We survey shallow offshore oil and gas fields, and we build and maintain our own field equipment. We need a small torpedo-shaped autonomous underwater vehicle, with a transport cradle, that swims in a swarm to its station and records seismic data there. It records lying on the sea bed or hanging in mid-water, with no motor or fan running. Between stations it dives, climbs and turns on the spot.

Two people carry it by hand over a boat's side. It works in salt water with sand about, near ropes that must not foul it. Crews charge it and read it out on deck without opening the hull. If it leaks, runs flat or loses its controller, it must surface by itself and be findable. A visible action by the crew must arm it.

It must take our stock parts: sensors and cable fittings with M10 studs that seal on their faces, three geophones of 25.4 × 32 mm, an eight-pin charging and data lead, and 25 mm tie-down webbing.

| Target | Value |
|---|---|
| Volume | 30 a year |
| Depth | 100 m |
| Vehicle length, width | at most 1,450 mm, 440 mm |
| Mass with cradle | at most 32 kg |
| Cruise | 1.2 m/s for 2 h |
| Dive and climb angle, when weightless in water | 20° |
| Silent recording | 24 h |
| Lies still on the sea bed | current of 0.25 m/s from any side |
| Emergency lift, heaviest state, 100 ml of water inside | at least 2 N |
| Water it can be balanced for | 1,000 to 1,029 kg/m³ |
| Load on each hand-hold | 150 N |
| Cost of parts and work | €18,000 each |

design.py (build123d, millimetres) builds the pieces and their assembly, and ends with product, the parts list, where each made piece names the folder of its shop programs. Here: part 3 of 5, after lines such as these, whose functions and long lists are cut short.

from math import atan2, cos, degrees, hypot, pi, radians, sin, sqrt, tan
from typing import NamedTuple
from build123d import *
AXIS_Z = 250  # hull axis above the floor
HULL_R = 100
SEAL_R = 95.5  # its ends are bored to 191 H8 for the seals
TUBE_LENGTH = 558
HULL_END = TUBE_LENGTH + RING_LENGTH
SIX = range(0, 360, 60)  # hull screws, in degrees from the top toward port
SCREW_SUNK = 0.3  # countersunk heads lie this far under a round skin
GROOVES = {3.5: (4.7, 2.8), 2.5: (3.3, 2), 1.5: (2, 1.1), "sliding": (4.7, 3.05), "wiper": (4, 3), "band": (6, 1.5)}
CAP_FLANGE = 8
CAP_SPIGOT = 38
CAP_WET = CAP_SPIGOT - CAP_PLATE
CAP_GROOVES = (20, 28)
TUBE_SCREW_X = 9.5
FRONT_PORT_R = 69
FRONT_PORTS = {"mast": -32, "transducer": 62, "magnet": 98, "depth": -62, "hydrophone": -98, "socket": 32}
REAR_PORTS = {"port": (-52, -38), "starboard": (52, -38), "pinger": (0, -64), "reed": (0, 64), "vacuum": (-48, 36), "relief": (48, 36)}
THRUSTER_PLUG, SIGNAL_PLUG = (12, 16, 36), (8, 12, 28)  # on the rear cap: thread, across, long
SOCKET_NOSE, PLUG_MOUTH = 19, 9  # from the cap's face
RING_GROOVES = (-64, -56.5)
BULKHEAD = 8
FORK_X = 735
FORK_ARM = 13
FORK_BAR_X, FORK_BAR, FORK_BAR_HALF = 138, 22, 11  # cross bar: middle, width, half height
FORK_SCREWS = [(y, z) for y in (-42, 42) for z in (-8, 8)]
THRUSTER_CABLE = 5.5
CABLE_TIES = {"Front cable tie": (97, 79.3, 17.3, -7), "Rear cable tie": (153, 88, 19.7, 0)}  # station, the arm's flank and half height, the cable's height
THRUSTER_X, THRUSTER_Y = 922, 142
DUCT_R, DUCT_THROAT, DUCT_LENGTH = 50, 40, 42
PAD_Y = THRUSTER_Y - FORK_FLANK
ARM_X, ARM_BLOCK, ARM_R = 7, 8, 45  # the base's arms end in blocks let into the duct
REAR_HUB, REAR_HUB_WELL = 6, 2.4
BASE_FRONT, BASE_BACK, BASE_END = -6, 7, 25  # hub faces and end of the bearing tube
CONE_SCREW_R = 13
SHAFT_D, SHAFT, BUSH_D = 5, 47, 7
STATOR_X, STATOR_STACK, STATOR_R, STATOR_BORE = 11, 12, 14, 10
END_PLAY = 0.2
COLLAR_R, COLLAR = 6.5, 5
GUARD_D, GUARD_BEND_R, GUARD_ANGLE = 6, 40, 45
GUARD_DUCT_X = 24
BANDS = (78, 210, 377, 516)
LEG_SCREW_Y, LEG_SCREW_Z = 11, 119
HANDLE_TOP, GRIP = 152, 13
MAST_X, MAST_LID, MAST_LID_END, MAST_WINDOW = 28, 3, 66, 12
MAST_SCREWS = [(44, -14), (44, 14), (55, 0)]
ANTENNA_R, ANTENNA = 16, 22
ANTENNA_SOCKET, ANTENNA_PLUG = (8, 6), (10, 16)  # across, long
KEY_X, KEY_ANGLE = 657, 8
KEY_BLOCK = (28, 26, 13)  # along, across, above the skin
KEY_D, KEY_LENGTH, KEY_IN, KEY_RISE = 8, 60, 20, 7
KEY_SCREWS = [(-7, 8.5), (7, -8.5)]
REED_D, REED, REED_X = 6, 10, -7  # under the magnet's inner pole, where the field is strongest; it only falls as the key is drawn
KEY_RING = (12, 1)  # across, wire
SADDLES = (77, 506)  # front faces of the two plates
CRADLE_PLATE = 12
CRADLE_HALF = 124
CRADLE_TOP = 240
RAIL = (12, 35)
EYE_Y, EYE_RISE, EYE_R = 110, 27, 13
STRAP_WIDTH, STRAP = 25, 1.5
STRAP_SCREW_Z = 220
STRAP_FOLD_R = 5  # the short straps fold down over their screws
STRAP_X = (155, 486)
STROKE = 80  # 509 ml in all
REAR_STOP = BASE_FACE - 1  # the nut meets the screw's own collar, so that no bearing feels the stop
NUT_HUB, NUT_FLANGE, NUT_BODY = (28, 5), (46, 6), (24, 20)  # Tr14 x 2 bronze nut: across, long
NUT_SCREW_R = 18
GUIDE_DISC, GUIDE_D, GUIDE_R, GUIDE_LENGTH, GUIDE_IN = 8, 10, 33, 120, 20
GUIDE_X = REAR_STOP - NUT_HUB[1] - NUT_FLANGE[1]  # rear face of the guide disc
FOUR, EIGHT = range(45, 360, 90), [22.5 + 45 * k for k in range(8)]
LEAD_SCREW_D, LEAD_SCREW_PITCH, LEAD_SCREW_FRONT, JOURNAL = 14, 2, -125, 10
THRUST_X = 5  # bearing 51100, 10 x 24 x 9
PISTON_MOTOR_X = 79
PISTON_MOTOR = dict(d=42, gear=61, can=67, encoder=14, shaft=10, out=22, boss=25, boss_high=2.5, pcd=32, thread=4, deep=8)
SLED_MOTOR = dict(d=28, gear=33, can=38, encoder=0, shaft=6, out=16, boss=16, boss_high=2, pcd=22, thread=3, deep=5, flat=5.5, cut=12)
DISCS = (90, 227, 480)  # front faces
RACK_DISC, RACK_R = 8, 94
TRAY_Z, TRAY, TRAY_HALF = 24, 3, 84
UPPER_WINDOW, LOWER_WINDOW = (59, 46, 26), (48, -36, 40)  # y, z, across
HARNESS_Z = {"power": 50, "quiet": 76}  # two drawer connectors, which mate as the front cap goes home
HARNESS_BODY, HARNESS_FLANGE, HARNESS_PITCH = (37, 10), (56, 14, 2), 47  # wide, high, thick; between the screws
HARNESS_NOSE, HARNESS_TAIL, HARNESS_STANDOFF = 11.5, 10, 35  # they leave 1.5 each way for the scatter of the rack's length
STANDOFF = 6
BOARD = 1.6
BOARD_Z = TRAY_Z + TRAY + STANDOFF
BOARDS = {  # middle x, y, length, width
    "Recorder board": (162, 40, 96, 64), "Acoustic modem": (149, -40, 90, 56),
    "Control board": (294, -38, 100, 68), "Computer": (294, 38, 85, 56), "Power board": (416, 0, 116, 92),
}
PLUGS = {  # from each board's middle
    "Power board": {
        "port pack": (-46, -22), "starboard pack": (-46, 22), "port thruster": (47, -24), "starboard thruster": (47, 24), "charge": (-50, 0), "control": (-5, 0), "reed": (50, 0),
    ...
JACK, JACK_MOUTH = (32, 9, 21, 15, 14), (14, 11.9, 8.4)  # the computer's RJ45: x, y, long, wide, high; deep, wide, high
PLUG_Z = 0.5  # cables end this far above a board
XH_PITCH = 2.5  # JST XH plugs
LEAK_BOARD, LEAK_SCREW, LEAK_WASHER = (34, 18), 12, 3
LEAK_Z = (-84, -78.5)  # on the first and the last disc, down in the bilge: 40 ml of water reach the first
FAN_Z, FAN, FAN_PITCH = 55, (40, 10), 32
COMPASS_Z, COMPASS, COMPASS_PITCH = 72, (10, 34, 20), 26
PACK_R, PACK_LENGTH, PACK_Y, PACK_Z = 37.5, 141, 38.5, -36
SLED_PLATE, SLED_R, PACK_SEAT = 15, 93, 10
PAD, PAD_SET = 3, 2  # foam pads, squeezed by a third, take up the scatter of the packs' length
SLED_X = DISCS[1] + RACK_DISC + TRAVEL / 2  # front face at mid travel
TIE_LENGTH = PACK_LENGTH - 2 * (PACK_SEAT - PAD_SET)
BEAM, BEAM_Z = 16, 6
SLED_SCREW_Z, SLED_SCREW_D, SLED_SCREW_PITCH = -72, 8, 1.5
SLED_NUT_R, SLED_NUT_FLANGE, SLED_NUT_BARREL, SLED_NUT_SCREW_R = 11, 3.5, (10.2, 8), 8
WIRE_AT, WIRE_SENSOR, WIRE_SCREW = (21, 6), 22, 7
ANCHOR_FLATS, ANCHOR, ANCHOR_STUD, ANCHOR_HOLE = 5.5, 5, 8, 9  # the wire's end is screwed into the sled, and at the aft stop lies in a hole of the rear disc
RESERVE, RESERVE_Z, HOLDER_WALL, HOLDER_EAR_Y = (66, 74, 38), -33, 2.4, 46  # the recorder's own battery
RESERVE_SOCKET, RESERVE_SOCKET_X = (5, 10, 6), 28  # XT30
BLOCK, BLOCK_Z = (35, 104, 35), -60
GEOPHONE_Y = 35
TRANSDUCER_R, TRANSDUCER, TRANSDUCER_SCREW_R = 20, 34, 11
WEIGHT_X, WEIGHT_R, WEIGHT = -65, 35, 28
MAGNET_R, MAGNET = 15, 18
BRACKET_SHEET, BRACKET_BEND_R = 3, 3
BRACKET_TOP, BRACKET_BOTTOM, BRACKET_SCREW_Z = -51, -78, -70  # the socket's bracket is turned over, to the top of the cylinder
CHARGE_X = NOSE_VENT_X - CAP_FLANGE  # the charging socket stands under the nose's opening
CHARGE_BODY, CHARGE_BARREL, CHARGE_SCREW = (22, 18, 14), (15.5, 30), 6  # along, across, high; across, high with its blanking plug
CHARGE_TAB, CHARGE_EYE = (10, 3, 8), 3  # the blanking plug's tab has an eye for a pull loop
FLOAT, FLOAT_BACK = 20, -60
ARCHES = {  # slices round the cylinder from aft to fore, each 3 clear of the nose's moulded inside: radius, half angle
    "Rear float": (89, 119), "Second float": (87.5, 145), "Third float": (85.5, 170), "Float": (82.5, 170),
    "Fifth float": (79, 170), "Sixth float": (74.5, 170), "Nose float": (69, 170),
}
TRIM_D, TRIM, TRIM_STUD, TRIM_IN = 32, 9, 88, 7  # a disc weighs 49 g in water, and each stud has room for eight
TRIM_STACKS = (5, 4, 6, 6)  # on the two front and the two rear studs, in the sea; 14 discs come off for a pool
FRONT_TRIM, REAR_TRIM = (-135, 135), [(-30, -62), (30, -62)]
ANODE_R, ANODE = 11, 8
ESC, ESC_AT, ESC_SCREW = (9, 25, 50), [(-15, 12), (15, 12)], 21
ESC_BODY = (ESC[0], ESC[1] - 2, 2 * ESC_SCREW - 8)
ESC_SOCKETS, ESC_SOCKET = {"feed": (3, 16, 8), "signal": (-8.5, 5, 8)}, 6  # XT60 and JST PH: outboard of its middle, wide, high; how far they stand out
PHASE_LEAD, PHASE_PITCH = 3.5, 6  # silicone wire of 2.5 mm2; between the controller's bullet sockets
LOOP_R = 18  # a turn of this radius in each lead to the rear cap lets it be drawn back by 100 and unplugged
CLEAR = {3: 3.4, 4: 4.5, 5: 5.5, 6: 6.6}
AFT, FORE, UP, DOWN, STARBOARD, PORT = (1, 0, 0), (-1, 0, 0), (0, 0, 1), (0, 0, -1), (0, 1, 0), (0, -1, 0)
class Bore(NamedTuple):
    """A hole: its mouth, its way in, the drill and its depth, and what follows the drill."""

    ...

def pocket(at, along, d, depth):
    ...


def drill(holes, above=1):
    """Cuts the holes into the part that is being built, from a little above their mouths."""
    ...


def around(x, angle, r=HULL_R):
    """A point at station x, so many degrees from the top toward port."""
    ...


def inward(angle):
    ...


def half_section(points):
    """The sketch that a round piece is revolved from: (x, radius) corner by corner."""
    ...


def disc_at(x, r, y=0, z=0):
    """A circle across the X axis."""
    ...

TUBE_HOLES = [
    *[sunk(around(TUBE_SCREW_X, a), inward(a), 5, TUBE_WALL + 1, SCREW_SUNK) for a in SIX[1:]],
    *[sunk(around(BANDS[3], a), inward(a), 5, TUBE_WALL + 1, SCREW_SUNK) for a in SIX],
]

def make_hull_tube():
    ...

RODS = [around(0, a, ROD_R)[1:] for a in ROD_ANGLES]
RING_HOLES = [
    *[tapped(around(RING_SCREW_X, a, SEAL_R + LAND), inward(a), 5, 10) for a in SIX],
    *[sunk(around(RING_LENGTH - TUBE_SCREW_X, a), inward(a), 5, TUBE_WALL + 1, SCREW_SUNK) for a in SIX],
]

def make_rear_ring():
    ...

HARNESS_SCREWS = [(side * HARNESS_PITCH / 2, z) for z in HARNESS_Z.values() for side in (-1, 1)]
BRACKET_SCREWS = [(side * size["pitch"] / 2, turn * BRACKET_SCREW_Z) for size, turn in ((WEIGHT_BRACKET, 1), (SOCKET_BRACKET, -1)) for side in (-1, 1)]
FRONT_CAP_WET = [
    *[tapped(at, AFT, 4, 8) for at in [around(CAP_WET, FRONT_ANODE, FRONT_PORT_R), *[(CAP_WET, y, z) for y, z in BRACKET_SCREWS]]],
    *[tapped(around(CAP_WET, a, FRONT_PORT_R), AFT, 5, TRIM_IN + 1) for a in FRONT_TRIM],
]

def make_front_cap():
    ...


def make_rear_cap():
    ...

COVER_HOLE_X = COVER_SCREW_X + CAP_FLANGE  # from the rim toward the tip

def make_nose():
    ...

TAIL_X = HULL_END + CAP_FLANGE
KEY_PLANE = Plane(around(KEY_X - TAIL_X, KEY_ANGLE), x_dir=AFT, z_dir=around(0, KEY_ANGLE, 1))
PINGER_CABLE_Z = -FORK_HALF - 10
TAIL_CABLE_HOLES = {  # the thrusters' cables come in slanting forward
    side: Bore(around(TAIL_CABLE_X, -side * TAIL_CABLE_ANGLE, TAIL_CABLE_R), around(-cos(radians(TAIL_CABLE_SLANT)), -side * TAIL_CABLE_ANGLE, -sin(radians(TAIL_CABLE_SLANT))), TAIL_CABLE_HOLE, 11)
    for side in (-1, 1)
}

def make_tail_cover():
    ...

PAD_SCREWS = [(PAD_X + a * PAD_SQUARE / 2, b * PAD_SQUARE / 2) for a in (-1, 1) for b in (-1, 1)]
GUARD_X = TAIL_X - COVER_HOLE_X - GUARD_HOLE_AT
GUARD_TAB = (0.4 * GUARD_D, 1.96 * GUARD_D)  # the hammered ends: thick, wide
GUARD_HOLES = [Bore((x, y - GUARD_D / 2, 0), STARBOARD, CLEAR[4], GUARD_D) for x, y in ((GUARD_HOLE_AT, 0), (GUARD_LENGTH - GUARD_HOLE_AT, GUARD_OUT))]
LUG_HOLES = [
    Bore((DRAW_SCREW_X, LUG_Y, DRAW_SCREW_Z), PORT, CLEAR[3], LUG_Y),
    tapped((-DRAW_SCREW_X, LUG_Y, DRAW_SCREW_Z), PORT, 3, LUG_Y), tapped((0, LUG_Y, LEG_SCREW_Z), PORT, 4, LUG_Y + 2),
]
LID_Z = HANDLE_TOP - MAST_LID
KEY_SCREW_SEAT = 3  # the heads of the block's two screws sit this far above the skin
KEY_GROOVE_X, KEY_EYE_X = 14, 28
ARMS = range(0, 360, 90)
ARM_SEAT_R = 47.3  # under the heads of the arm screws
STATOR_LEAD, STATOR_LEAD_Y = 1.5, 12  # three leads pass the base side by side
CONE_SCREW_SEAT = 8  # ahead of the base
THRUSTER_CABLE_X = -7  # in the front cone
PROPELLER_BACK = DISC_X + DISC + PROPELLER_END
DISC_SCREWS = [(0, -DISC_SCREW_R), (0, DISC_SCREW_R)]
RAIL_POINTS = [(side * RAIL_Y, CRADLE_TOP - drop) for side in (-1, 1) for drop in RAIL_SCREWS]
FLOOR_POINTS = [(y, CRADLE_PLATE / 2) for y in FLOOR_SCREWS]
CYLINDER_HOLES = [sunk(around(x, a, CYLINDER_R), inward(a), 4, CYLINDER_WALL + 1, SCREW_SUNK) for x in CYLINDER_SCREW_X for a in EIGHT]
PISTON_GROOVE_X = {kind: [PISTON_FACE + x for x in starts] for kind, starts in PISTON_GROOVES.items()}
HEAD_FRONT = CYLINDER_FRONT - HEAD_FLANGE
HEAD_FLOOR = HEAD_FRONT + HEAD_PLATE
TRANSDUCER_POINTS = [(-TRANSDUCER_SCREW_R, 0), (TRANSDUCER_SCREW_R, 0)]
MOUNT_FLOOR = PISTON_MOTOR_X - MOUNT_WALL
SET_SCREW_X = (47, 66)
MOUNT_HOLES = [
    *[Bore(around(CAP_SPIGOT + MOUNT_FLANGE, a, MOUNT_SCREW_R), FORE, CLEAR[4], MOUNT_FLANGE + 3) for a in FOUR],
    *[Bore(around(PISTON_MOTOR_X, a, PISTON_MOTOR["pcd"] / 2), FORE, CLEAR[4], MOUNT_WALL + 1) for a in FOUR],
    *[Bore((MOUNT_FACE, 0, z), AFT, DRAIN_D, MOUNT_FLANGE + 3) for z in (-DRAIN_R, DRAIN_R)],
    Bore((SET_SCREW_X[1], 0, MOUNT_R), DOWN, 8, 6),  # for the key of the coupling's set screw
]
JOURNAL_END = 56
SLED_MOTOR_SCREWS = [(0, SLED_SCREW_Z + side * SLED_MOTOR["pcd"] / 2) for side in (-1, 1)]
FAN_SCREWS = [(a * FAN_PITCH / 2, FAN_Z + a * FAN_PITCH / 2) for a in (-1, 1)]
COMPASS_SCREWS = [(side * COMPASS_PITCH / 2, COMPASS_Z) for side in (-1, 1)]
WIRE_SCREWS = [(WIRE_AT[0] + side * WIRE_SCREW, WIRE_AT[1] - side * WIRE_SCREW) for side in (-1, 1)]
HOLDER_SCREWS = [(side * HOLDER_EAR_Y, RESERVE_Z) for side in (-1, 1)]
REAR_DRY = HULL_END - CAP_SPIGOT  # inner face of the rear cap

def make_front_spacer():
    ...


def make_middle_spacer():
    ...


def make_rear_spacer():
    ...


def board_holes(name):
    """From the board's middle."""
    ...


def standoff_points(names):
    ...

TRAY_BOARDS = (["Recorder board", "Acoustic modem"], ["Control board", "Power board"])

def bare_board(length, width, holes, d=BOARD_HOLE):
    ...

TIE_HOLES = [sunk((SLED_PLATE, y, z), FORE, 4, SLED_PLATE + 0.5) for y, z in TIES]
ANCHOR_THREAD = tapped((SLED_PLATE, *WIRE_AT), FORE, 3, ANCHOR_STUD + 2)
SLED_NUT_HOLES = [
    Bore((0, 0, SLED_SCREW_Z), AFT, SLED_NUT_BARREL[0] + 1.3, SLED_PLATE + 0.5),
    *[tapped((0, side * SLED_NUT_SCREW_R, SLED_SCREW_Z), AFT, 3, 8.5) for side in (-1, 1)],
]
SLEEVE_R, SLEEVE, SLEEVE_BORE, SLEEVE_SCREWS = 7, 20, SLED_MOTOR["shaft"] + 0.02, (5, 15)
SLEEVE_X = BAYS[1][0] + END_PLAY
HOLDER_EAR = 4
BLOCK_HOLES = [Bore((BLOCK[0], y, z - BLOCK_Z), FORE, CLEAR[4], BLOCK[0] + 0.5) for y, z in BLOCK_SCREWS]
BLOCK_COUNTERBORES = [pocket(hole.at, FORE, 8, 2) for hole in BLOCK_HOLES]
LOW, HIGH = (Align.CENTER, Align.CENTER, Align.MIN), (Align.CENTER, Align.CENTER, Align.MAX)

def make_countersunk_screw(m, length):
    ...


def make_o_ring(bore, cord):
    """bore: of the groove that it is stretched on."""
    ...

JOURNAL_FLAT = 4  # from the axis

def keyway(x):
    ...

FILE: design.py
def make_piston_screw():
    with BuildPart() as screw:
        revolve(half_section([
            (LEAD_SCREW_FRONT, 0), (LEAD_SCREW_FRONT, LEAD_SCREW_D / 2 - 1), (LEAD_SCREW_FRONT + 1, LEAD_SCREW_D / 2), (REAR_STOP, LEAD_SCREW_D / 2),
            (REAR_STOP, 9.5), (THRUST_X, 9.5), (THRUST_X, JOURNAL / 2), (JOURNAL_END, JOURNAL / 2), (JOURNAL_END, 0),
        ]), Axis.X)
        with Locations((SET_SCREW_X[0], 0, JOURNAL_FLAT)):
            Box(5.4, JOURNAL, 2, align=LOW, mode=Mode.SUBTRACT)
        keyway(SET_SCREW_X[0])
    return screw.part


def make_piston_nut():
    """X from the face of its flange that lies on the guide disc."""
    with BuildPart() as nut:
        extrude(disc_at(0, NUT_BODY[0] / 2), -NUT_BODY[1])
        extrude(disc_at(0, NUT_FLANGE[0] / 2), NUT_FLANGE[1])
        extrude(disc_at(NUT_FLANGE[1], NUT_HUB[0] / 2), NUT_HUB[1])
        drill([Bore((-NUT_BODY[1], 0, 0), AFT, LEAD_SCREW_D, 40), *[Bore(around(0, a, NUT_SCREW_R), AFT, CLEAR[4], NUT_FLANGE[1] + 1) for a in FOUR]])
    return nut.part


THRUST_BALL_BEARING_BORE = 10  # bore of the shaft washer
THRUST_BALL_BEARING_OD = 24  # outside diameter of the housing washer
THRUST_BALL_BEARING_H = 9  # height
THRUST_BALL_BEARING_HB = 11  # bore of the housing washer, clear of the shaft
THRUST_BALL_BEARING_R = 0.3  # smallest corner radius of the washers
THRUST_BALL_BEARING_BALL = 4.762  # ball diameter
THRUST_BALL_BEARING_N = 10  # balls


def thrust_ball_bearing_helper(bore, outside):
    with BuildPart() as washer:
        Cylinder(outside / 2, (THRUST_BALL_BEARING_H - 0.55 * THRUST_BALL_BEARING_BALL) / 2, align=(Align.CENTER, Align.CENTER, Align.MIN))
        Cylinder(bore / 2, THRUST_BALL_BEARING_H, mode=Mode.SUBTRACT)
        fillet(washer.edges().filter_by(GeomType.CIRCLE).group_by(Axis.Z)[0], THRUST_BALL_BEARING_R)
        with Locations((0, 0, THRUST_BALL_BEARING_H / 2 + 0.02 * THRUST_BALL_BEARING_BALL - 0.02)):
            Torus((THRUST_BALL_BEARING_BORE + THRUST_BALL_BEARING_OD) / 4, 0.52 * THRUST_BALL_BEARING_BALL, mode=Mode.SUBTRACT)  # the groove that the balls run in
    return washer.part


def make_thrust_ball_bearing_housing_washer():
    return thrust_ball_bearing_helper(THRUST_BALL_BEARING_HB, THRUST_BALL_BEARING_OD)


def make_thrust_ball_bearing_balls():
    with BuildPart() as balls:
        Cylinder((THRUST_BALL_BEARING_BORE + THRUST_BALL_BEARING_OD) / 4 + 0.58 * THRUST_BALL_BEARING_BALL, 0.35 * THRUST_BALL_BEARING_BALL)  # the cage
        Cylinder((THRUST_BALL_BEARING_BORE + THRUST_BALL_BEARING_OD) / 4 - 0.58 * THRUST_BALL_BEARING_BALL, THRUST_BALL_BEARING_H, mode=Mode.SUBTRACT)
        with PolarLocations((THRUST_BALL_BEARING_BORE + THRUST_BALL_BEARING_OD) / 4, THRUST_BALL_BEARING_N):
            Sphere(THRUST_BALL_BEARING_BALL / 2)
    return Pos(0, 0, THRUST_BALL_BEARING_H / 2) * balls.part


def make_thrust_ball_bearing_shaft_washer():
    return Location((0, 0, THRUST_BALL_BEARING_H), (180, 0, 0)) * thrust_ball_bearing_helper(THRUST_BALL_BEARING_BORE, THRUST_BALL_BEARING_OD - 0.2)


def make_sled_screw():
    start, shoulder, end = SLEEVE_X + 9, SLEEVE_X + SLEEVE, DISCS[2] - 1.2
    r, journal = SLED_SCREW_D / 2, SLED_MOTOR["shaft"] / 2
    with BuildPart() as screw:
        revolve(half_section([(start, 0), (start, journal), (shoulder, journal), (shoulder, r), (end, r), (end, SHAFT_D / 2), (end + 8, SHAFT_D / 2), (end + 8, 0)]), Axis.X)
        with Locations((start, 0, 0.5 - journal)):
            Box(10, 6, 2, align=(Align.MIN, Align.CENTER, Align.MAX), mode=Mode.SUBTRACT)
    return screw.part


def make_sled_nut():
    with BuildPart() as nut:
        extrude(disc_at(0, SLED_NUT_R), -SLED_NUT_FLANGE)
        extrude(disc_at(0, SLED_NUT_BARREL[0] / 2), SLED_NUT_BARREL[1])
        drill([Bore((-SLED_NUT_FLANGE, 0, 0), AFT, SLED_SCREW_D, 20), *[Bore(around(0, a, SLED_NUT_SCREW_R), FORE, 3.5, 5) for a in ARMS]])
    return nut.part


def make_battery_pack():
    with BuildPart() as pack:
        extrude(disc_at(0, PACK_R), PACK_LENGTH)
        fillet(pack.edges().filter_by(GeomType.CIRCLE), 1)
    return pack.part


def make_recorder_battery():
    with BuildPart() as pack:
        with BuildSketch(Plane.YZ):
            RectangleRounded(*RESERVE[1:], 9)
        extrude(amount=RESERVE[0])
        with Locations((RESERVE_SOCKET_X, 0, RESERVE[2] / 2)):
            Box(*RESERVE_SOCKET, align=LOW)
    return pack.part


def make_wire_sensor():
    with BuildPart() as sensor:
        with BuildSketch(Plane.YZ):
            RectangleRounded(WIRE_SENSOR, WIRE_SENSOR, 2)
        extrude(amount=WIRE_SENSOR)
        drill([pocket((0, y - WIRE_AT[0], z - WIRE_AT[1]), AFT, 3, 6) for y, z in WIRE_SCREWS])
    return sensor.part


def make_wire_anchor():
    with BuildPart() as anchor:
        with BuildSketch():
            RegularPolygon(ANCHOR_FLATS / 2, 6, major_radius=False)
        extrude(amount=ANCHOR)
        Cylinder(ANCHOR_THREAD.tap / 2, ANCHOR_STUD, align=HIGH)
    return anchor.part


def make_fan():
    side, deep = FAN
    with BuildPart() as fan:
        with BuildSketch(Plane.YZ):
            RectangleRounded(side, side, 3)
            Circle(side / 2 - 1.3, mode=Mode.SUBTRACT)
            with GridLocations(FAN_PITCH, FAN_PITCH, 2, 2):
                Circle(1.75, mode=Mode.SUBTRACT)
            Circle(10.5)
        extrude(amount=deep)
        with BuildSketch(Plane.YZ):
            with PolarLocations(14.5, 3, 90):
                Rectangle(10, 2)
        extrude(amount=2)
        for angle in range(7):
            with Locations(Rot(angle * 360 / 7, 0, 0) * Pos(6, 0, 14) * Rot(0, 0, 50)):
                Box(8, 0.8, 7.5)
    return fan.part


def make_thruster_controller():
    """Its three phases leave on the +Y side."""
    deep, wide, high = ESC
    with BuildPart() as controller:
        with BuildSketch(Plane.YZ):
            RectangleRounded(wide, high, 3)
        extrude(amount=-2)
        Box(*ESC_BODY, align=(Align.MAX, Align.CENTER, Align.CENTER))
        for y, *size in ESC_SOCKETS.values():
            with Locations((-deep, y, 0)):
                Box(ESC_SOCKET, *size, align=(Align.MAX, Align.CENTER, Align.CENTER))
        drill([Bore((0, 0, z), FORE, CLEAR[3], 3) for z in (-ESC_SCREW, ESC_SCREW)])
    return controller.part


def make_compass():
    deep, wide, high = COMPASS
    with BuildPart() as compass:
        with BuildSketch(Plane.YZ):
            RectangleRounded(wide, high, 3)
        extrude(amount=2)
        Box(deep, COMPASS_PITCH - 8, high - 2, align=(Align.MIN, Align.CENTER, Align.CENTER))
        drill([Bore((0, y, 0), AFT, CLEAR[3], 3) for y, _ in COMPASS_SCREWS])
    return compass.part


def module(name, hole, parts):
    """A bought board with its larger parts: x, y, long, wide, high."""
    with BuildPart() as board:
        add(bare_board(*BOARDS[name][2:], board_holes(name), hole))
        for x, y, *size in parts:
            with Locations((x, y, BOARD)):
                Box(*size, align=LOW)
    return board.part


def make_computer():
    x, y, length, _, high = JACK
    with BuildPart() as computer:
        add(module("Computer", 2.7, [(-8, 0, 22, 22, 8), (32, -9, 21, 15, 14), JACK, (-10, -24.5, 51, 5, 8), (-28, 6, 11, 13, 2), (-20, 23, 9, 7, 3)]))
        with Locations((x + length / 2, y, BOARD + high / 2)):
            Box(*JACK_MOUTH, align=(Align.MAX, Align.CENTER, Align.CENTER), mode=Mode.SUBTRACT)
    return computer.part


def make_acoustic_modem():
    return module("Acoustic modem", 3.2, [(-20, 0, 24, 24, 16), (12, 8, 16, 16, 2), (14, -14, 26, 10, 10), (-40, 0, 8, 16, 9), (40, 0, 6, 20, 8)])


# The four straps, from just under their screws to their free ends
NEAR_STRAP_Y, FAR_STRAP_Y = -CRADLE_HALF - STRAP / 2, CRADLE_HALF - RAIL[0] - STRAP / 2
STRAP_RUNS = {
    "Front short strap": (NEAR_STRAP_Y, STRAP_X[0], [(148, -132, 175), (130, -131, 145), (128, -134, 112), (150, -141, 82), (183, -158, 54)]),
    "Rear short strap": (NEAR_STRAP_Y, STRAP_X[1], [(486, -138, 165), (478, -144, 100), (445, -152, 47), (400, -158, 20), (362, -159, 14), (338, -148, 14), (329, -128, 14)]),
    "Front long strap": (FAR_STRAP_Y, STRAP_X[0], [(154, 109, 120), (152, 102, 45), (148, 70, 19), (140, 10, 15.5), (130, -60, 14), (122, -118, 15), (117, -155, 4), (114, -200, 2), (110, -282, 2)]),
    "Rear long strap": (FAR_STRAP_Y, STRAP_X[1], [(484, 109, 120), (478, 102, 45), (466, 70, 19), (446, 10, 16), (438, -60, 15), (456, -118, 16), (495, -150, 7), (540, -172, 3), (585, -195, 2)]),
}


def make_strap(name):
    y, x, run = STRAP_RUNS[name]
    top, sewn = CRADLE_TOP - 4, STRAP_SCREW_Z - 16
    fold = STRAP_FOLD_R if y == NEAR_STRAP_Y else 0
    free_end = Vector(DOWN if name == "Rear short strap" else AFT)
    with BuildPart() as strap:
        with BuildLine() as path:
            Spline((x, y - 2 * fold, sewn), *run, tangents=[DOWN, Vector(run[-1]) - Vector(run[-2])])
        sections = []
        for k in range(25):
            point, heading = path.line @ (k / 24), path.line % (k / 24)
            turned = min(k / 18, 1)
            across = heading.cross(Vector(AFT) * (1 - turned) + free_end * turned).cross(heading)
            with BuildSketch(Plane(point, x_dir=across, z_dir=heading)) as section:
                Rectangle(STRAP_WIDTH, STRAP)
            sections.append(section.sketch)
        loft(sections)
        with BuildSketch(Plane.YZ.offset(x)) as end:
            with Locations((y - fold, sewn)):
                if fold:
                    SlotOverall(2 * (top - sewn), 2 * fold + STRAP, rotation=90)
                    SlotOverall(2 * (top - sewn - STRAP), 2 * fold - STRAP, rotation=90, mode=Mode.SUBTRACT)
                    Rectangle(4 * fold, top, align=(Align.CENTER, Align.MAX), mode=Mode.SUBTRACT)
                else:
                    Rectangle(STRAP, top - sewn, align=(Align.CENTER, Align.MIN))
        extrude(end.sketch, STRAP_WIDTH / 2, both=True)
        drill([Bore((x, y - STRAP, STRAP_SCREW_Z), STARBOARD, CLEAR[5], 2 * STRAP)])
    return strap.part


# ---------------------------------------------------------------- where everything sits

HULL = Pos(0, 0, AXIS_Z)
ALONG = Rot(0, 90, 0)  # lays a part's Z along the hull
ABOUT = Rot(0, 0, 180)
station = lambda x, y=0, z=0: HULL * Pos(x, y, z)


def seat(at, along, down=0):
    """Where a screw sits whose shank points along that way."""
    return Plane(Vector(at) + Vector(along) * down, z_dir=-Vector(along)).location


def seats(place, holes, down=0):
    return [place * seat(hole.at, hole.along, down) for hole in holes]


def on_face(x, points, along):
    return [HULL * seat((x, y, z), along) for y, z in points]


def ring_of(x, angles, r):
    return [around(x, a, r)[1:] for a in angles]


def groove_middles(place, starts, kind):
    return [place * Pos(x + GROOVES[kind][0] / 2, 0, 0) * ALONG for x in starts]


def groove_bore(r, kind):
    return 2 * (r - GROOVES[kind][1])


RING, REAR_CAP, NOSE, TAIL, FORK = station(TUBE_LENGTH), station(HULL_END) * ABOUT, station(-CAP_FLANGE), station(TAIL_X), station(FORK_X)
REAR_WET = HULL_END - CAP_WET
KEY_SEAT = TAIL * KEY_PLANE.location
KEY = KEY_SEAT * Pos(KEY_BLOCK[0] / 2 - KEY_IN, 0, KEY_RISE)
KEY_RING_AT = KEY * Pos(KEY_EYE_X, 0, KEY_RING[0] / 2 - 1.4)
THRUSTERS = [station(THRUSTER_X, -THRUSTER_Y), station(THRUSTER_X, THRUSTER_Y) * Rot(180, 0, 0)]
ROTORS = [place * Rot(turn, 0, 0) for place, turn in zip(THRUSTERS, (70, 15))]
GUARDS = [HULL * Rot(turn, 0, 0) * Pos(GUARD_X, HULL_R + GUARD_D / 2, 0) for turn in (180, 0)]
both = lambda places, local: [place * one for place in places for one in local]

PISTON_X = GUIDE_X - STROKE / 2
PISTON = station(PISTON_X - GUIDE_DISC)
SLED_FRONT, SLED_REAR = station(SLED_X + SLED_PLATE) * ABOUT, station(SLED_X + SLED_PLATE + TIE_LENGTH)
SLED_DRIVE = station(DISCS[1], 0, SLED_SCREW_Z) * ABOUT
GEOPHONE_BLOCK = station(CAP_SPIGOT, 0, BLOCK_Z)
MAGNET_Z = BRACKET_TOP - BRACKET_SHEET
TURNED_OVER = HULL * Rot(180, 0, 0)
ARCH_AT = {name: station(FLOAT_BACK - k * FLOAT) for k, name in enumerate(ARCHES, 1)}
tie_places = lambda name: [FORK * Pos(CABLE_TIES[name][0], 0, 0) * Rot(0, 0, turn) for turn in (0, 180)]
DISC_BACK = [x + RACK_DISC for x in DISCS]
BOARD_AT = {name: station(x, y, BOARD_Z) for name, (x, y, _, _) in BOARDS.items()}
LEAK_FACES = [(DISCS[0], FORE), (DISC_BACK[2], AFT)]
LEAK_PROBES = [HULL * Plane((x + way[0] * LEAK_WASHER, 0, z), x_dir=(0, way[0], 0), z_dir=way).location for (x, way), z in zip(LEAK_FACES, LEAK_Z)]
front_port = lambda name: station(*around(CAP_WET, FRONT_PORTS[name], FRONT_PORT_R))
rear_port = lambda name: station(REAR_WET, *REAR_PORTS[name]) * ABOUT
THRUSTER_PORTS, SIGNAL_PORTS = [rear_port("port"), rear_port("starboard")], [rear_port("pinger"), rear_port("reed")]
ANODES = [HULL * seat(FRONT_CAP_WET[0].at, AFT), HULL * seat((REAR_WET, 0, 0), FORE)]
THRUST_BALL_SEAT = HULL * seat((THRUST_X + THRUST_BALL_BEARING_H, 0, 0), AFT)
COLLAR_X = BASE_FRONT - 1 - END_PLAY - COLLAR

HULL_SEALS = groove_middles(HULL, CAP_GROOVES, 3.5) + groove_middles(RING, RING_GROOVES, 3.5) + groove_middles(REAR_CAP, CAP_GROOVES, 3.5)
PISTON_SEALS = groove_middles(PISTON, PISTON_GROOVE_X["sliding"], "sliding")
BUSHES = both(THRUSTERS, [seat((BASE_FRONT, 0, 0), AFT), seat((BASE_END, 0, 0), FORE)]) + on_face(DISCS[2], [(0, SLED_SCREW_Z)], AFT)

HULL_SCREWS = seats(HULL, TUBE_HOLES, SCREW_SUNK) + seats(RING, RING_HOLES[6:], SCREW_SUNK)
COVER_SCREWS = [place * seat(around(x, a), inward(a), SCREW_SUNK) for place, x in ((NOSE, COVER_HOLE_X), (TAIL, -COVER_HOLE_X)) for a in SIX]
PORT_NUTS = on_face(CAP_SPIGOT, ring_of(0, FRONT_PORTS.values(), FRONT_PORT_R), FORE) + on_face(REAR_DRY, REAR_PORTS.values(), AFT) + [FORK * seat((FORK_BAR_X, 0, -FORK_BAR_HALF), UP)]
ANODE_SCREWS = [place * Pos(0, 0, ANODE) for place in ANODES]
LUGS = [station(x) * Rot(0, 0, turn) for turn in (0, 180) for x in BANDS]
DRAW_SCREWS = both(LUGS, [seat(LUG_HOLES[0].at, PORT)])
LEG_SCREWS = both(LUGS, [seat((0, LEG_SCREW_Y, LEG_SCREW_Z), PORT)])
TRIM_SEATS = on_face(CAP_WET, ring_of(0, FRONT_TRIM, FRONT_PORT_R), AFT) + on_face(REAR_WET, REAR_TRIM, FORE)
TRIM_STUDS = both(TRIM_SEATS, [Pos(0, 0, TRIM_STUD - TRIM_IN)])
TRIM_DISCS = [place * Pos(0, 0, k * TRIM) for place, discs in zip(TRIM_SEATS, TRIM_STACKS) for k in range(discs)]
TRIM_NUTS = [place * Pos(0, 0, discs * TRIM) for place, discs in zip(TRIM_SEATS, TRIM_STACKS)]
MAST_TOP_SCREWS = [station(x, y, HANDLE_TOP) for x, y in MAST_SCREWS]
KEY_BLOCK_SCREWS = [KEY_SEAT * Pos(x, y, KEY_SCREW_SEAT) for x, y in KEY_SCREWS]
FORK_INSERTS = on_face(FORK_X, FORK_SCREWS, AFT)
FORK_BOLTS = on_face(FORK_X - BULKHEAD, FORK_SCREWS, AFT)
GUARD_FRONT_SCREWS, GUARD_REAR_SCREWS = ([place * seat(hole.at, PORT, -GUARD_TAB[0]) for place in GUARDS] for hole in GUARD_HOLES)

PAD_INSERTS = both(THRUSTERS, [seat((x, PAD_Y, z), PORT) for x, z in PAD_SCREWS])
PAD_BOLTS = [place * Pos(0, 0, FORK_ARM) for place in PAD_INSERTS]
GUARD_INSERTS = both(THRUSTERS, [seat((GUARD_DUCT_X, -DUCT_R, 0), STARBOARD)])
ARM_SCREWS = both(THRUSTERS, [seat(around(ARM_X, a, ARM_SEAT_R), inward(a)) for a in ARMS])
FRONT_CONE_SCREWS = both(THRUSTERS, [seat((BASE_FRONT - CONE_SCREW_SEAT, 0, z), AFT) for z in (-CONE_SCREW_R, CONE_SCREW_R)])
REAR_CONE_SCREWS = both(THRUSTERS, [seat((DUCT_LENGTH - REAR_HUB, 0, 0), AFT, REAR_HUB_WELL)])
PROPELLER_SCREWS = both(ROTORS, [seat((PROPELLER_BACK, y, z), FORE) for y, z in DISC_SCREWS])
CLIPS = both(ROTORS, [Pos(PROPELLER_BACK, 0, 0) * ALONG])
COLLAR_SCREWS = both(ROTORS, [Pos(COLLAR_X + COLLAR / 2, 0, SHAFT_D / 2 + 4)])

CYLINDER_SCREWS = seats(HULL, CYLINDER_HOLES, SCREW_SUNK)
NUT_SCREWS = on_face(PISTON_X + NUT_FLANGE[1], ring_of(0, FOUR, NUT_SCREW_R), FORE)
MOUNT_SCREWS = seats(HULL, MOUNT_HOLES[:4])
PISTON_MOTOR_SCREWS = on_face(MOUNT_FLOOR, ring_of(0, FOUR, PISTON_MOTOR["pcd"] / 2), AFT)
COUPLING_SCREWS = [station(x, 0, tip + 6) for x, tip in zip(SET_SCREW_X, (JOURNAL_FLAT, JOURNAL / 2))]

TRANSDUCER_SCREWS = on_face(HEAD_FLOOR, TRANSDUCER_POINTS, FORE)
BLOCK_BOLTS = seats(GEOPHONE_BLOCK, BLOCK_HOLES, BLOCK_COUNTERBORES[0].depth)
BRACKET_BOLTS = on_face(CAP_WET - BRACKET_SHEET, BRACKET_SCREWS, AFT)

ROD_NUTS = on_face(DISCS[0], RODS, AFT)
HARNESS_X = CAP_SPIGOT + HARNESS_STANDOFF + HARNESS_FLANGE[2]  # floor of the plugs' funnels
HARNESS_STANDOFFS = on_face(CAP_SPIGOT, HARNESS_SCREWS, FORE)
HARNESS_BOLTS = on_face(HARNESS_X, HARNESS_SCREWS, FORE) + on_face(DISCS[0] - HARNESS_FLANGE[2], HARNESS_SCREWS, AFT)
PACKS = [station(SLED_X + SLED_PLATE - PACK_SEAT + PAD_SET, y, PACK_Z) for y in (-PACK_Y, PACK_Y)]
PACK_PADS = both(PACKS, [Pos(-PAD, 0, 0), Pos(PACK_LENGTH, 0, 0)])
BEAM_SCREWS = on_face(DISCS[1], [(0, BEAM_Z)], AFT) + on_face(DISC_BACK[2], [(0, BEAM_Z)], FORE)
TIE_SCREWS = seats(SLED_FRONT, TIE_HOLES) + seats(SLED_REAR, TIE_HOLES)
SLED_NUT_SCREWS = seats(SLED_REAR, SLED_NUT_HOLES[1:], -SLED_NUT_FLANGE)
SLED_MOTOR_BOLTS = on_face(DISC_BACK[1], SLED_MOTOR_SCREWS, FORE)
SLEEVE_SET_SCREWS = [HULL * seat((SLEEVE_X + x, 0, SLED_SCREW_Z - 6.5), UP) for x in SLEEVE_SCREWS]
STANDOFFS, COMPUTER_STANDOFFS = ([station(x, y, TRAY_Z + TRAY) for x, y in standoff_points(names)] for names in (sum(TRAY_BOARDS, []), ["Computer"]))
BOARD_SCREWS, COMPUTER_SCREWS = (both(places, [Pos(0, 0, STANDOFF + BOARD)]) for places in (STANDOFFS, COMPUTER_STANDOFFS))
LEAK_WASHERS = both(LEAK_PROBES, [Pos(x, 0, -LEAK_WASHER) for x in (-LEAK_SCREW, LEAK_SCREW)])
LEAK_BOLTS = [place * Pos(0, 0, LEAK_WASHER + BOARD) for place in LEAK_WASHERS]
ESC_SCREWS = on_face(REAR_DRY - 2, [(y, z + dz) for y, z in ESC_AT for dz in (-ESC_SCREW, ESC_SCREW)], AFT)
COMPASS_BOLTS = on_face(DISC_BACK[1] + 2, COMPASS_SCREWS, FORE)
FAN_BOLTS = on_face(DISC_BACK[2] + FAN[1], FAN_SCREWS, FORE)
HOLDER_BOLTS = on_face(DISC_BACK[2] + HOLDER_EAR, HOLDER_SCREWS, FORE)
WIRE_BOLTS = on_face(DISCS[2], WIRE_SCREWS, AFT)
WIRE_ANCHOR = SLED_REAR * seat(ANCHOR_THREAD.at, FORE)

CRADLE = Pos(SADDLES[0] + CRADLE_PLATE, 0, 0)
CRADLE_SCREWS = [seat((x, y, z), way) for x, way in ((SADDLES[0], AFT), (SADDLES[1] + CRADLE_PLATE, FORE)) for y, z in RAIL_POINTS + FLOOR_POINTS]
EYES = [Pos(x + CRADLE_PLATE / 2, y, CRADLE_TOP) for x in SADDLES for y in (-EYE_Y, EYE_Y)]
STRAP_SCREWS = [seat((x, y - STRAP / 2, STRAP_SCREW_Z), STARBOARD) for y, x, _ in STRAP_RUNS.values()]


def copies(piece, places):
    return [place * piece for place in places]



def cable(d, finish, *points, start="hull"):
    """Points in the hull's coordinates, each with its direction where that matters."""
    places = [Vector(p[0] if len(p) == 2 else p) for p in points]
    through = []
    for k, (point, here) in enumerate(zip(points, places)):
        way = Vector(point[1]) if len(point) == 2 else sum(((b - a).normalized() for a, b in zip(places[max(k - 1, 0):k + 1], places[max(k, 1):k + 2])), Vector())
        through.append([start if k == 0 else "hull", [round(v, 1) for v in here + Vector(0, 0, AXIS_Z)], [round(v, 2) for v in way.normalized()]])
    return {"d": d, "finish": finish, "through": through}


def twin(d, *points, start="hull", pitch=None):
    """A red and a black core side by side. pitch: they end on two pins that stand one behind the other."""

    def shifted(point, side):
        if len(point) == 3:
            return point[0], point[1] + side * 0.55 * d, point[2]
        (x, y, z), way = point
        if pitch and point is points[-1]:
            return (x - side * pitch / 2, y, z), way
        return (x + way[1] * side * 0.55 * d, y, z) if way in (PORT, STARBOARD) else shifted((x, y, z), side), way

    return [cable(d, f"{colour} plastic", *[shifted(p, side) for p in points], start=start) for colour, side in (("red", 1), ("black", -1))]


def plug(board, name, way=DOWN, high=PLUG_Z):
    x, y = PLUGS[board][name]
    return (BOARDS[board][0] + x, BOARDS[board][1] + y, BOARD_Z + BOARD + high), way


def over(board, name, dx, dy=0, z=58):
    x, y, _ = plug(board, name)[0]
    return x + dx, y + dy, z


LANES = [(0, 0), (-6, -4), (6, -4), (-6, 4), (6, 4), (0, -8), (0, 8)]  # places side by side in a disc's upper window


def window(disc, side, lane, way=AFT):
    y, z, _ = UPPER_WINDOW
    return (DISCS[disc] + RACK_DISC / 2, side * (y + LANES[lane][0]), z + LANES[lane][1]), way


def front_entry(name):
    """Straight through a penetrator of the front cap."""
    return [(around(x, FRONT_PORTS[name], FRONT_PORT_R), AFT) for x in (CAP_WET - 19, CAP_WET + 23)]


def rear_plug(name, size):
    """Into the boot of a plug on the rear cap."""
    return (REAR_WET + PLUG_MOUTH + size[2], *REAR_PORTS[name]), FORE


def rear_tail(name):
    """Out of that plug's socket, inside the hull."""
    return (REAR_WET - 22, *REAR_PORTS[name]), FORE


def controller_socket(side, name):
    y, z = ESC_AT[1]
    return (REAR_DRY - ESC[0] - ESC_SOCKET, side * (y + ESC_SOCKETS[name][0]), z), AFT


def slack_turn(start, way, toward, drift):
    """One turn of a lead, which sets out along way, curls toward one side and ends so far from its start."""
    start, way, toward = Vector(start), Vector(way), Vector(toward)
    turn = []
    for k in range(9):
        c, s = cos(k * pi / 4), sin(k * pi / 4)
        at = start + (way * s + toward * (1 - c)) * LOOP_R + Vector(drift) * k / 8
        turn.append((tuple(at), tuple(way * c + toward * s + Vector(drift) / (2 * pi * LOOP_R))))
    return turn


def phase_leads(side):
    """Three single wires from a thruster's socket to its controller."""
    (x, y, z), _ = rear_tail("starboard")
    edge, leads = ESC_AT[1][0] + ESC_BODY[1] / 2, []
    for k, colour in enumerate(("blue", "white", "green"), -1):
        _, dy, dz = around(0, -120 * k, 0.6 * PHASE_LEAD)
        high = ESC_AT[1][1] + k * PHASE_PITCH
        leads.append(cable(
            PHASE_LEAD, f"{colour} plastic", ((x, side * (y + dy), z + dz), FORE), ((x - 14, side * (y + 4 * k), z + 18), (0.1, 0, 1)),
            (x - 5, side * (y - 7 + 4 * k), high - 10), ((REAR_DRY - ESC[0] / 2, side * edge, high), (0, -side, 0)),
        ))
    return leads


def thruster_cables(side):
    """From the stator along the fork and, with slack to draw the tail cover back by 100, to its plug; then from the socket to the controller."""
    mirror_y = lambda x, y, z: (x, side * y, z)
    name, cone = "port" if side < 0 else "starboard", THRUSTER_X + BASE_FRONT + THRUSTER_CABLE_X
    hole = TAIL_CABLE_HOLES[side]
    middle, slant = Vector(hole.at) + Vector(hole.along) * 3.5 + Vector(TAIL_X, 0, 0), (Vector(hole.along) + Vector(FORE)).normalized()
    tied = [(mirror_y(FORK_X + x, flank + THRUSTER_CABLE / 2 + 0.5, z), (-1, -0.1 * side, 0)) for x, flank, _, z in CABLE_TIES.values()]
    lead_y, bend = THRUSTER_Y - STATOR_LEAD_Y, 3 * STATOR_LEAD
    return [
        *[cable(STATOR_LEAD, f"{colour} plastic", (mirror_y(THRUSTER_X + STATOR_X - 2, lead_y, z), FORE), (mirror_y(cone + bend, lead_y, z), FORE), (mirror_y(cone, lead_y - bend, z), (0, -side, 0)))
          for colour, z in (("blue", -STATOR_LEAD), ("white", 0), ("green", STATOR_LEAD))],
        cable(
            THRUSTER_CABLE, "black rubber", (mirror_y(cone, lead_y - bend, 0), (0, -side, 0)), (mirror_y(cone, THRUSTER_Y - 30, 0), (0, -side, 0)),
            *tied[::-1], mirror_y(775, 85, -10), mirror_y(738, 92, -18), (tuple(middle - slant * 10), tuple(slant)), (tuple(middle + slant * 14), tuple(slant)),
            (mirror_y(684, 48, -4), (0, -side, 0.1)), mirror_y(697, 22, -12), mirror_y(702, 17, -38), mirror_y(689, 36, -53), mirror_y(664, 50, -42), rear_plug(name, THRUSTER_PLUG),
        ),
        *phase_leads(side),
    ]


def controller_leads(side):
    """A thruster controller's feed and its signal."""
    name, high = "port thruster" if side < 0 else "starboard thruster", ESC_AT[1][1]
    signal = [over("Control board", "thrusters", 9, -4, 52), (356, -54, 54), (440, -70, 50)] if side < 0 else [over("Control board", "thrusters", 9, 9, 52), (372, 12, 70), (435, 34, 56), (462, 50, 43)]
    return [
        *twin(4, plug("Power board", name, UP), over("Power board", name, -7, side * 5, 53), (462, side * 47, 60), window(2, side, 3),
              *slack_turn((534, side * 48, high), AFT, UP, (0, -side * 26, 0)), controller_socket(side, "feed")),
        cable(2, "grey plastic", (over("Control board", "thrusters", side * XH_PITCH, z=BOARD_Z + BOARD + PLUG_Z), UP), *signal, window(2, side, 1), (508, side * 42, 27),
              *slack_turn((534, side * 37, high), AFT, UP, (0, -side * 26, 0)), controller_socket(side, "signal")),
    ]


def pack_lead(side):
    """With a loop for the sled's whole travel."""
    name = "port pack" if side < 0 else "starboard pack"
    return twin(4, ((SLED_X + 130, side * 55, PACK_Z + 33), UP), ((SLED_X + 130, side * 57, 30), UP), (430, side * 62, 46), (450, side * 58, 56),
                (440, side * 50, 68), (412, side * 52, 60), (392, side * 44, 49), over("Power board", name, 7, side * 6, 48), plug("Power board", name), start="sled")


def harness_plug(which, y, dz=0):
    """Into the back of a plug on the front cap."""
    return (HARNESS_X - HARNESS_FLANGE[2] - HARNESS_TAIL, y, HARNESS_Z[which] + dz), AFT


def harness_tail(which, y, dz=0):
    """Out of its socket, behind the front disc."""
    return (DISCS[0] + HARNESS_TAIL, y, HARNESS_Z[which] + dz), AFT


def round_the_mount(x, y):
    """A geophone's lead, up the side away from the motor's."""
    return (x, 31, -14), (x, 31, 14), (x, 14, 36), (x, y + 2, 54), (x + 2, y, 69), harness_plug("quiet", y)


RECORDER_LANES = {"x": -12, "y": -6, "z": 0, "hydrophone": 5}
GEOPHONE_LEADS = [
    [((CAP_SPIGOT + BLOCK[0] + 5, 6, BLOCK_Z), (0.3, 0, 1)), (75, 11, -40), (63, 21, -29), *round_the_mount(55, RECORDER_LANES["x"])],
    [((CAP_SPIGOT + 24, -BLOCK[1] / 2 - 5, BLOCK_Z), (0, -0.3, 1)), (58, -52, -40), (52, -26, -33), (49, 8, -33), *round_the_mount(49, RECORDER_LANES["y"])],
    [((CAP_SPIGOT + 24, GEOPHONE_Y, BLOCK_Z + BLOCK[2] / 2 + 5), (-0.5, 0, 1)), *round_the_mount(52, RECORDER_LANES["z"])],
]
SOCKET_ENTRY = Vector(front_entry("socket")[1][0])
JACK_AT = Vector(BOARDS["Computer"][0] + JACK[0] + JACK[2] / 2 - JACK_MOUTH[0], BOARDS["Computer"][1] + JACK[1], BOARD_Z + BOARD + JACK[4] / 2)
JACK_SIDE = Vector(inward(45))
JACK_TURN = JACK_AT + Vector(AFT) * 2 * JACK_MOUTH[0] - JACK_SIDE * 2 * LOOP_R  # the Ethernet lead turns about behind its plug
RING_EYE = (KEY_RING_AT * Pos(0, 0.8 - KEY_RING[0] / 2, 0)).position - Vector(0, 0, AXIS_Z)
KEY_EYE = (KEY * Pos(KEY_EYE_X, 0, 0)).position - Vector(0, 0, AXIS_Z)
CRADLE_EYE = (SADDLES[1] + CRADLE_PLATE / 2, -EYE_Y, CRADLE_TOP + EYE_RISE - AXIS_Z)
BIGHT_Y, BIGHT_DROP, BIGHT_R = -112, 25, 10  # the key's cord hangs slack behind the rear saddle
KNOT = (5.5, 10)  # on the eye's neck: aft of its axis and over the saddle


def cord_bight():
    """The key's cord runs on through the cradle's eye and is tied to its neck; the bight between pays out as the key is drawn."""
    x, y, _ = CRADLE_EYE
    behind, top = x + CRADLE_PLATE, CRADLE_TOP - AXIS_Z
    low = top - BIGHT_DROP
    return [((behind, BIGHT_Y - BIGHT_R, top), DOWN), ((behind, BIGHT_Y - BIGHT_R, low), DOWN), ((behind, BIGHT_Y, low - BIGHT_R), STARBOARD), ((behind, BIGHT_Y + BIGHT_R, low), UP),
            ((x + KNOT[0], y, top + KNOT[1]), (-1, 0, 1))]


def pull_loop():
    """Cord through the eye of the blanking plug. Its bight lies under the nose's opening, where a finger hooks it and draws it out."""
    eye = CHARGE_BARREL[1] + CHARGE_EYE - MAGNET_Z
    half = [(-3, 13, eye - 1), (-5, 27, eye - 7), (4, 35, eye - 9), (13, 26, eye - 5), (8, 12, eye + 3)]
    lobe = lambda side: [(CHARGE_X + x, side * y, z) for x, y, z in half]
    return cable(2, "black fabric", ((CHARGE_X, 0, eye), STARBOARD), *lobe(1), (CHARGE_X + 4, 0, eye + 10), *lobe(-1)[::-1], ((CHARGE_X, 0, eye), STARBOARD))


def wiring():
    black, grey, blue = "black rubber", "grey plastic", "blue plastic"
    transducer, encoder = FRONT_PORTS["transducer"], PISTON_MOTOR_X + PISTON_MOTOR["gear"] + PISTON_MOTOR["can"] + 6
    return [
        *thruster_cables(-1), *thruster_cables(1), *controller_leads(-1), *controller_leads(1), *pack_lead(-1), *pack_lead(1), pull_loop(),
        cable(3, "#efe6cf plastic", (tuple(RING_EYE), (-0.5, -1, -0.4)), (KEY_EYE.X - 14, -31, 102), (631, -41, 97), (583, -65, 81), (550, -83, 62), (528, -97, 43), CRADLE_EYE,
              *cord_bight(), start="key"),
        # pinger and reed sensor: to their plugs, each with a loop that lets the cover be drawn back by 100, and from the sockets to the boards
        cable(3.5, black, ((FORK_X + FORK_BAR_X, 0, FORK_BAR_HALF - 30), DOWN), ((FORK_X + FORK_BAR_X - 16, 0, -34), FORE), ((775, 0, PINGER_CABLE_Z), FORE), ((720, 0, PINGER_CABLE_Z), FORE),
              ((705, 0, -42), DOWN), ((705, 0, -56), DOWN), ((692, 0, -69), FORE), ((679, 0, -56), UP), ((679, 0, -8), UP), ((666, 0, 5), FORE), ((653, 0, -8), DOWN), ((653, 0, -44), DOWN), rear_plug("pinger", SIGNAL_PLUG)),
        cable(3, black, (around(KEY_X + REED_X, KEY_ANGLE, HULL_R + 1.5 - REED), inward(KEY_ANGLE)), (644, -20, 77), (639, -34, 61), (639, -34, 38), (639, -16, 25), (639, 9, 26), (640, 24, 44),
              ((641, 10, 64), PORT), rear_plug("reed", SIGNAL_PLUG)),
        cable(3.5, black, rear_tail("pinger"), *slack_turn((546, 0, -61), FORE, STARBOARD, (0, 0, -10))[:7], (553, -24, -65), (530, -52, -48), (514, -68, -8), (507, -68, 28), window(2, -1, 2, FORE),
              (400, -72, 44), over("Control board", "pinger", 12, z=52), plug("Control board", "pinger")),
        cable(3, black, rear_tail("reed"), *slack_turn((546, 0, 61), FORE, PORT, (0, 0, 10))[:7], (553, 12, 68), (518, 46, 57), window(2, 1, 6, FORE), (470, 49, 63), (466, 14, 56), plug("Power board", "reed")),
        # front end to the lower plug: what carries power
        cable(4, black, (around(HEAD_FRONT - 7, transducer, TRANSDUCER_R), around(0, transducer, 1)), around(HEAD_FRONT - 6, transducer, 42), (around(HEAD_FRONT + 9, transducer, 54), AFT), (around(FLOAT_BACK, transducer, 54), AFT),
              *front_entry("transducer"), (58, -50, 33), (54, -28, 35), (54, -15, 42), harness_plug("power", -12, -2)),
        cable(3.5, black, ((WEIGHT_X, -MAGNET_R, MAGNET_Z - 4), PORT), around(-71, 145, 53), around(-69, 128, 52), around(-50, 117, 54),
              *front_entry("magnet"), (59, -59, -1), (56, -38, 17), (51, -14, 31), (53, -4, 43), harness_plug("power", -3, -2)),
        # the socket's eight cores part behind its penetrator: four for the charge, two twisted pairs for the Ethernet
        cable(5.5, black, ((CHARGE_X, -CHARGE_BODY[1] / 2, 7 - MAGNET_Z), PORT), (-32, -31, 60), *front_entry("socket")),
        cable(3, black, (tuple(SOCKET_ENTRY - Vector(0, 0, 1.3)), AFT), ((56, -27, 57), STARBOARD), (55, -15, 55), harness_plug("power", -6, 2)),
        cable(2.5, blue, (tuple(SOCKET_ENTRY + Vector(0, 0, 1.5)), AFT), ((57, -26, 62), STARBOARD), (53, -7, 58), harness_plug("power", 3, 2)),
        cable(3.5, grey, ((encoder, -20.6, 0), FORE), ((190, -23.2, 0), FORE), ((DISCS[0], -23.5, 0), FORE), (76, -29, 8), (64, -21, 23), (58, -4, 31), (56, 8, 42), harness_plug("power", 10)),
        # front end to the upper plug: the quiet leads. The mast's lead slides in its bush, so that the antenna lifts out to be unplugged
        cable(3.5, black, ((MAST_X - ANTENNA_PLUG[0] / 2, 0, LID_Z - ANTENNA - 11), FORE), ((TUBE_SCREW_X, 0, 102), DOWN), ((TUBE_SCREW_X, 0, 85), DOWN), (0, 3, 72), (-24, 8, 66), (-36, 26, 62), (-20, 37, 59), *front_entry("mast"),
              (57, 28, 63), (56, 17, 70), harness_plug("quiet", 15, -2)),
        cable(3, grey, front_entry("depth")[1], (58, 55, 44), (59, 42, 64), (53, 24, 67), (54, 11, 71), harness_plug("quiet", 10, -2)),
        cable(3, grey, front_entry("hydrophone")[1], (60, 67, 6), (63, 57, 50), (57, 38, 77), (52, 22, 85), (54, 8, 82), harness_plug("quiet", RECORDER_LANES["hydrophone"], 2)),
        *[cable(2.5, grey, *lead) for lead in GEOPHONE_LEADS],
        # from the two sockets to the boards
        cable(3, black, harness_tail("power", -12, -2), (113, -19, 53), (114, -33, 56), plug("Acoustic modem", "transducer", high=9)),
        cable(3.5, black, harness_tail("power", -3, -2), (150, -18, 50), (190, -54, 46), window(1, -1, 2), over("Control board", "magnet", -12, z=52), plug("Control board", "magnet")),
        cable(4, grey, harness_tail("power", -6, 2), (150, -22, 55), (190, -50, 53), window(1, -1, 6), (305, -56, 52), (338, -26, 51), over("Power board", "charge", -9, -3, 55), plug("Power board", "charge")),
        cable(4, blue, harness_tail("power", 3, 2), (125, 7, 55), (180, 40, 55), window(1, 1, 3), (268, 32, 53), *slack_turn(JACK_TURN, AFT, JACK_SIDE, (0, 0, 0))[:5], (tuple(JACK_AT), FORE)),
        cable(3.5, grey, harness_tail("power", 10), (155, -8, 48), (205, -47, 43), window(1, -1, 1), over("Control board", "piston", -11, z=52), plug("Control board", "piston")),
        cable(3.5, black, harness_tail("quiet", 15, -2), (135, 34, 63), (190, 57, 56), window(1, 1, 6), over("Computer", "mast", -12), plug("Computer", "mast", high=5)),
        cable(3, black, harness_tail("quiet", 15, 2), (150, 12, 74), (200, 2, 54), ((DISCS[1] + 4, 0, 51), AFT), (270, -2, 62), over("Control board", "mast", -12, 2, 58), plug("Control board", "mast")),
        cable(3, grey, harness_tail("quiet", 10, -2), (135, 29, 59), (190, 62, 50), window(1, 1, 4), over("Computer", "depth", -10, 6, 52), plug("Computer", "depth", high=2)),
        *[cable(2.5, grey, harness_tail("quiet", y), (118 + 3 * k, y + 10, 66 - k), over("Recorder board", name, 2, -7, 49), plug("Recorder board", name)) for k, (name, y) in enumerate(RECORDER_LANES.items())],
        # sled motor and draw-wire sensor; the sensor's lead ends in a JST PH plug and the mast's in an XH, so that they can't be swapped
        *twin(2, ((156, -9, SLED_SCREW_Z), FORE), (144, -22, -66), (160, -46, -44), (196, -60, -8), ((206, -62, 22), UP), window(1, -1, 5), over("Control board", "sled", -11, z=52), plug("Control board", "sled"), pitch=XH_PITCH),
        cable(3, grey, ((DISC_BACK[2] + WIRE_SENSOR / 2, WIRE_AT[0] + WIRE_SENSOR / 2, WIRE_AT[1]), STARBOARD), ((500, 59, 24), UP), window(2, 1, 5, FORE), (440, 70, 42), (346, 66, 50), (326, 20, 57), over("Control board", "wire", 10, 2, 54), plug("Control board", "wire")),
        cable(0.6, "stainless steel", ((SLED_X + 2 * SLED_PLATE + TIE_LENGTH + ANCHOR, *WIRE_AT), AFT), ((DISC_BACK[2], *WIRE_AT), AFT), start="sled"),
        # leak probes and fan
        *twin(1.4, ((DISCS[0] - 5, 0, LEAK_Z[0] + 5), FORE), (79, -14, -74), (81, -38, -54), ((DISCS[0] + 4, -50, -42), AFT), (170, -60, -30), (206, -52, -4), ((212, -52, 22), UP), window(1, -1, 0), over("Control board", "front leak", -9, z=50), plug("Control board", "front leak"), pitch=XH_PITCH),
        *twin(1.4, ((DISC_BACK[2] + 5, 0, LEAK_Z[1] + 5), AFT), (502, -18, -67), (502, -46, -56), (502, -58, -20), (502, -56, 26), window(2, -1, 5, FORE), (400, -68, 40), over("Control board", "rear leak", 9, z=50), plug("Control board", "rear leak"), pitch=XH_PITCH),
        *twin(1.4, ((DISC_BACK[2] + 5, -FAN[0] / 2, FAN_Z), PORT), ((DISC_BACK[2] + 9, -46, 56), PORT), window(2, -1, 6, FORE), (440, -68, 56), (352, -60, 58), (310, -24, 56), over("Control board", "fan", 9, z=50), plug("Control board", "fan"), pitch=XH_PITCH),
        # the recorder's battery to the power board, and on from its switch there
        *twin(2, ((DISC_BACK[2] + RESERVE_SOCKET_X, 0, RESERVE_Z + RESERVE[2] / 2 + RESERVE_SOCKET[2]), UP), ((516, 14, 3), STARBOARD), ((514, 46, 5), STARBOARD), (506, 66, 24), window(2, 1, 2, FORE),
              (425, 74, 49), over("Power board", "recorder battery", 14, 16, 54), plug("Power board", "recorder battery")),
        cable(3, grey, plug("Power board", "recorder", UP), over("Power board", "recorder", -4, 14, 46), (370, 73, 42), (270, 72, 46), window(1, 1, 2, FORE), over("Recorder board", "battery", 11, 3, 52), plug("Recorder board", "battery")),
        # from board to board
        cable(4, grey, plug("Power board", "control", UP), over("Power board", "control", -14, -6, 66), over("Control board", "power", 14, 12, 52), plug("Control board", "power")),
        cable(3, grey, plug("Control board", "computer", UP), over("Control board", "computer", 10, 8, 54), plug("Computer", "control", high=8)),
        cable(3, grey, plug("Recorder board", "computer", UP), over("Recorder board", "computer", 6, -14, 52), ((DISCS[1] + 4, 4, 45), AFT), over("Computer", "recorder", -12, -2, 56), plug("Computer", "recorder", high=8)),
        cable(3, grey, plug("Acoustic modem", "computer", UP, 8), over("Acoustic modem", "computer", 10, 12, 54), ((DISCS[1] + 4, -4, 45), AFT), over("Computer", "modem", -12, -6, 58), plug("Computer", "modem", high=8)),
        cable(2.5, grey, ((DISC_BACK[1] + COMPASS[0], 0, COMPASS_Z), AFT), over("Computer", "compass", -14, -2, 66), plug("Computer", "compass", high=8)),
    ]


if __name__ == "__main__":
    spacers = [make_front_spacer(), make_middle_spacer(), make_rear_spacer()]
    assembly = Compound(children=[
        HULL * make_hull_tube(),  # Hull tube-1
        RING * make_rear_ring(),  # Rear ring-1
        HULL * make_front_cap(),  # Front cap-1
        REAR_CAP * make_rear_cap(),  # Rear cap-1
        *copies(make_o_ring(groove_bore(SEAL_R, 3.5), 3.5), HULL_SEALS),  # Hull O-ring
        *copies(make_countersunk_screw(5, 12), HULL_SCREWS),  # Hull screw
        NOSE * make_nose(),  # Nose-1
        TAIL * make_tail_cover(),  # Tail cover-1
        *copies(make_countersunk_screw(5, 12), COVER_SCREWS),  # Cover screw
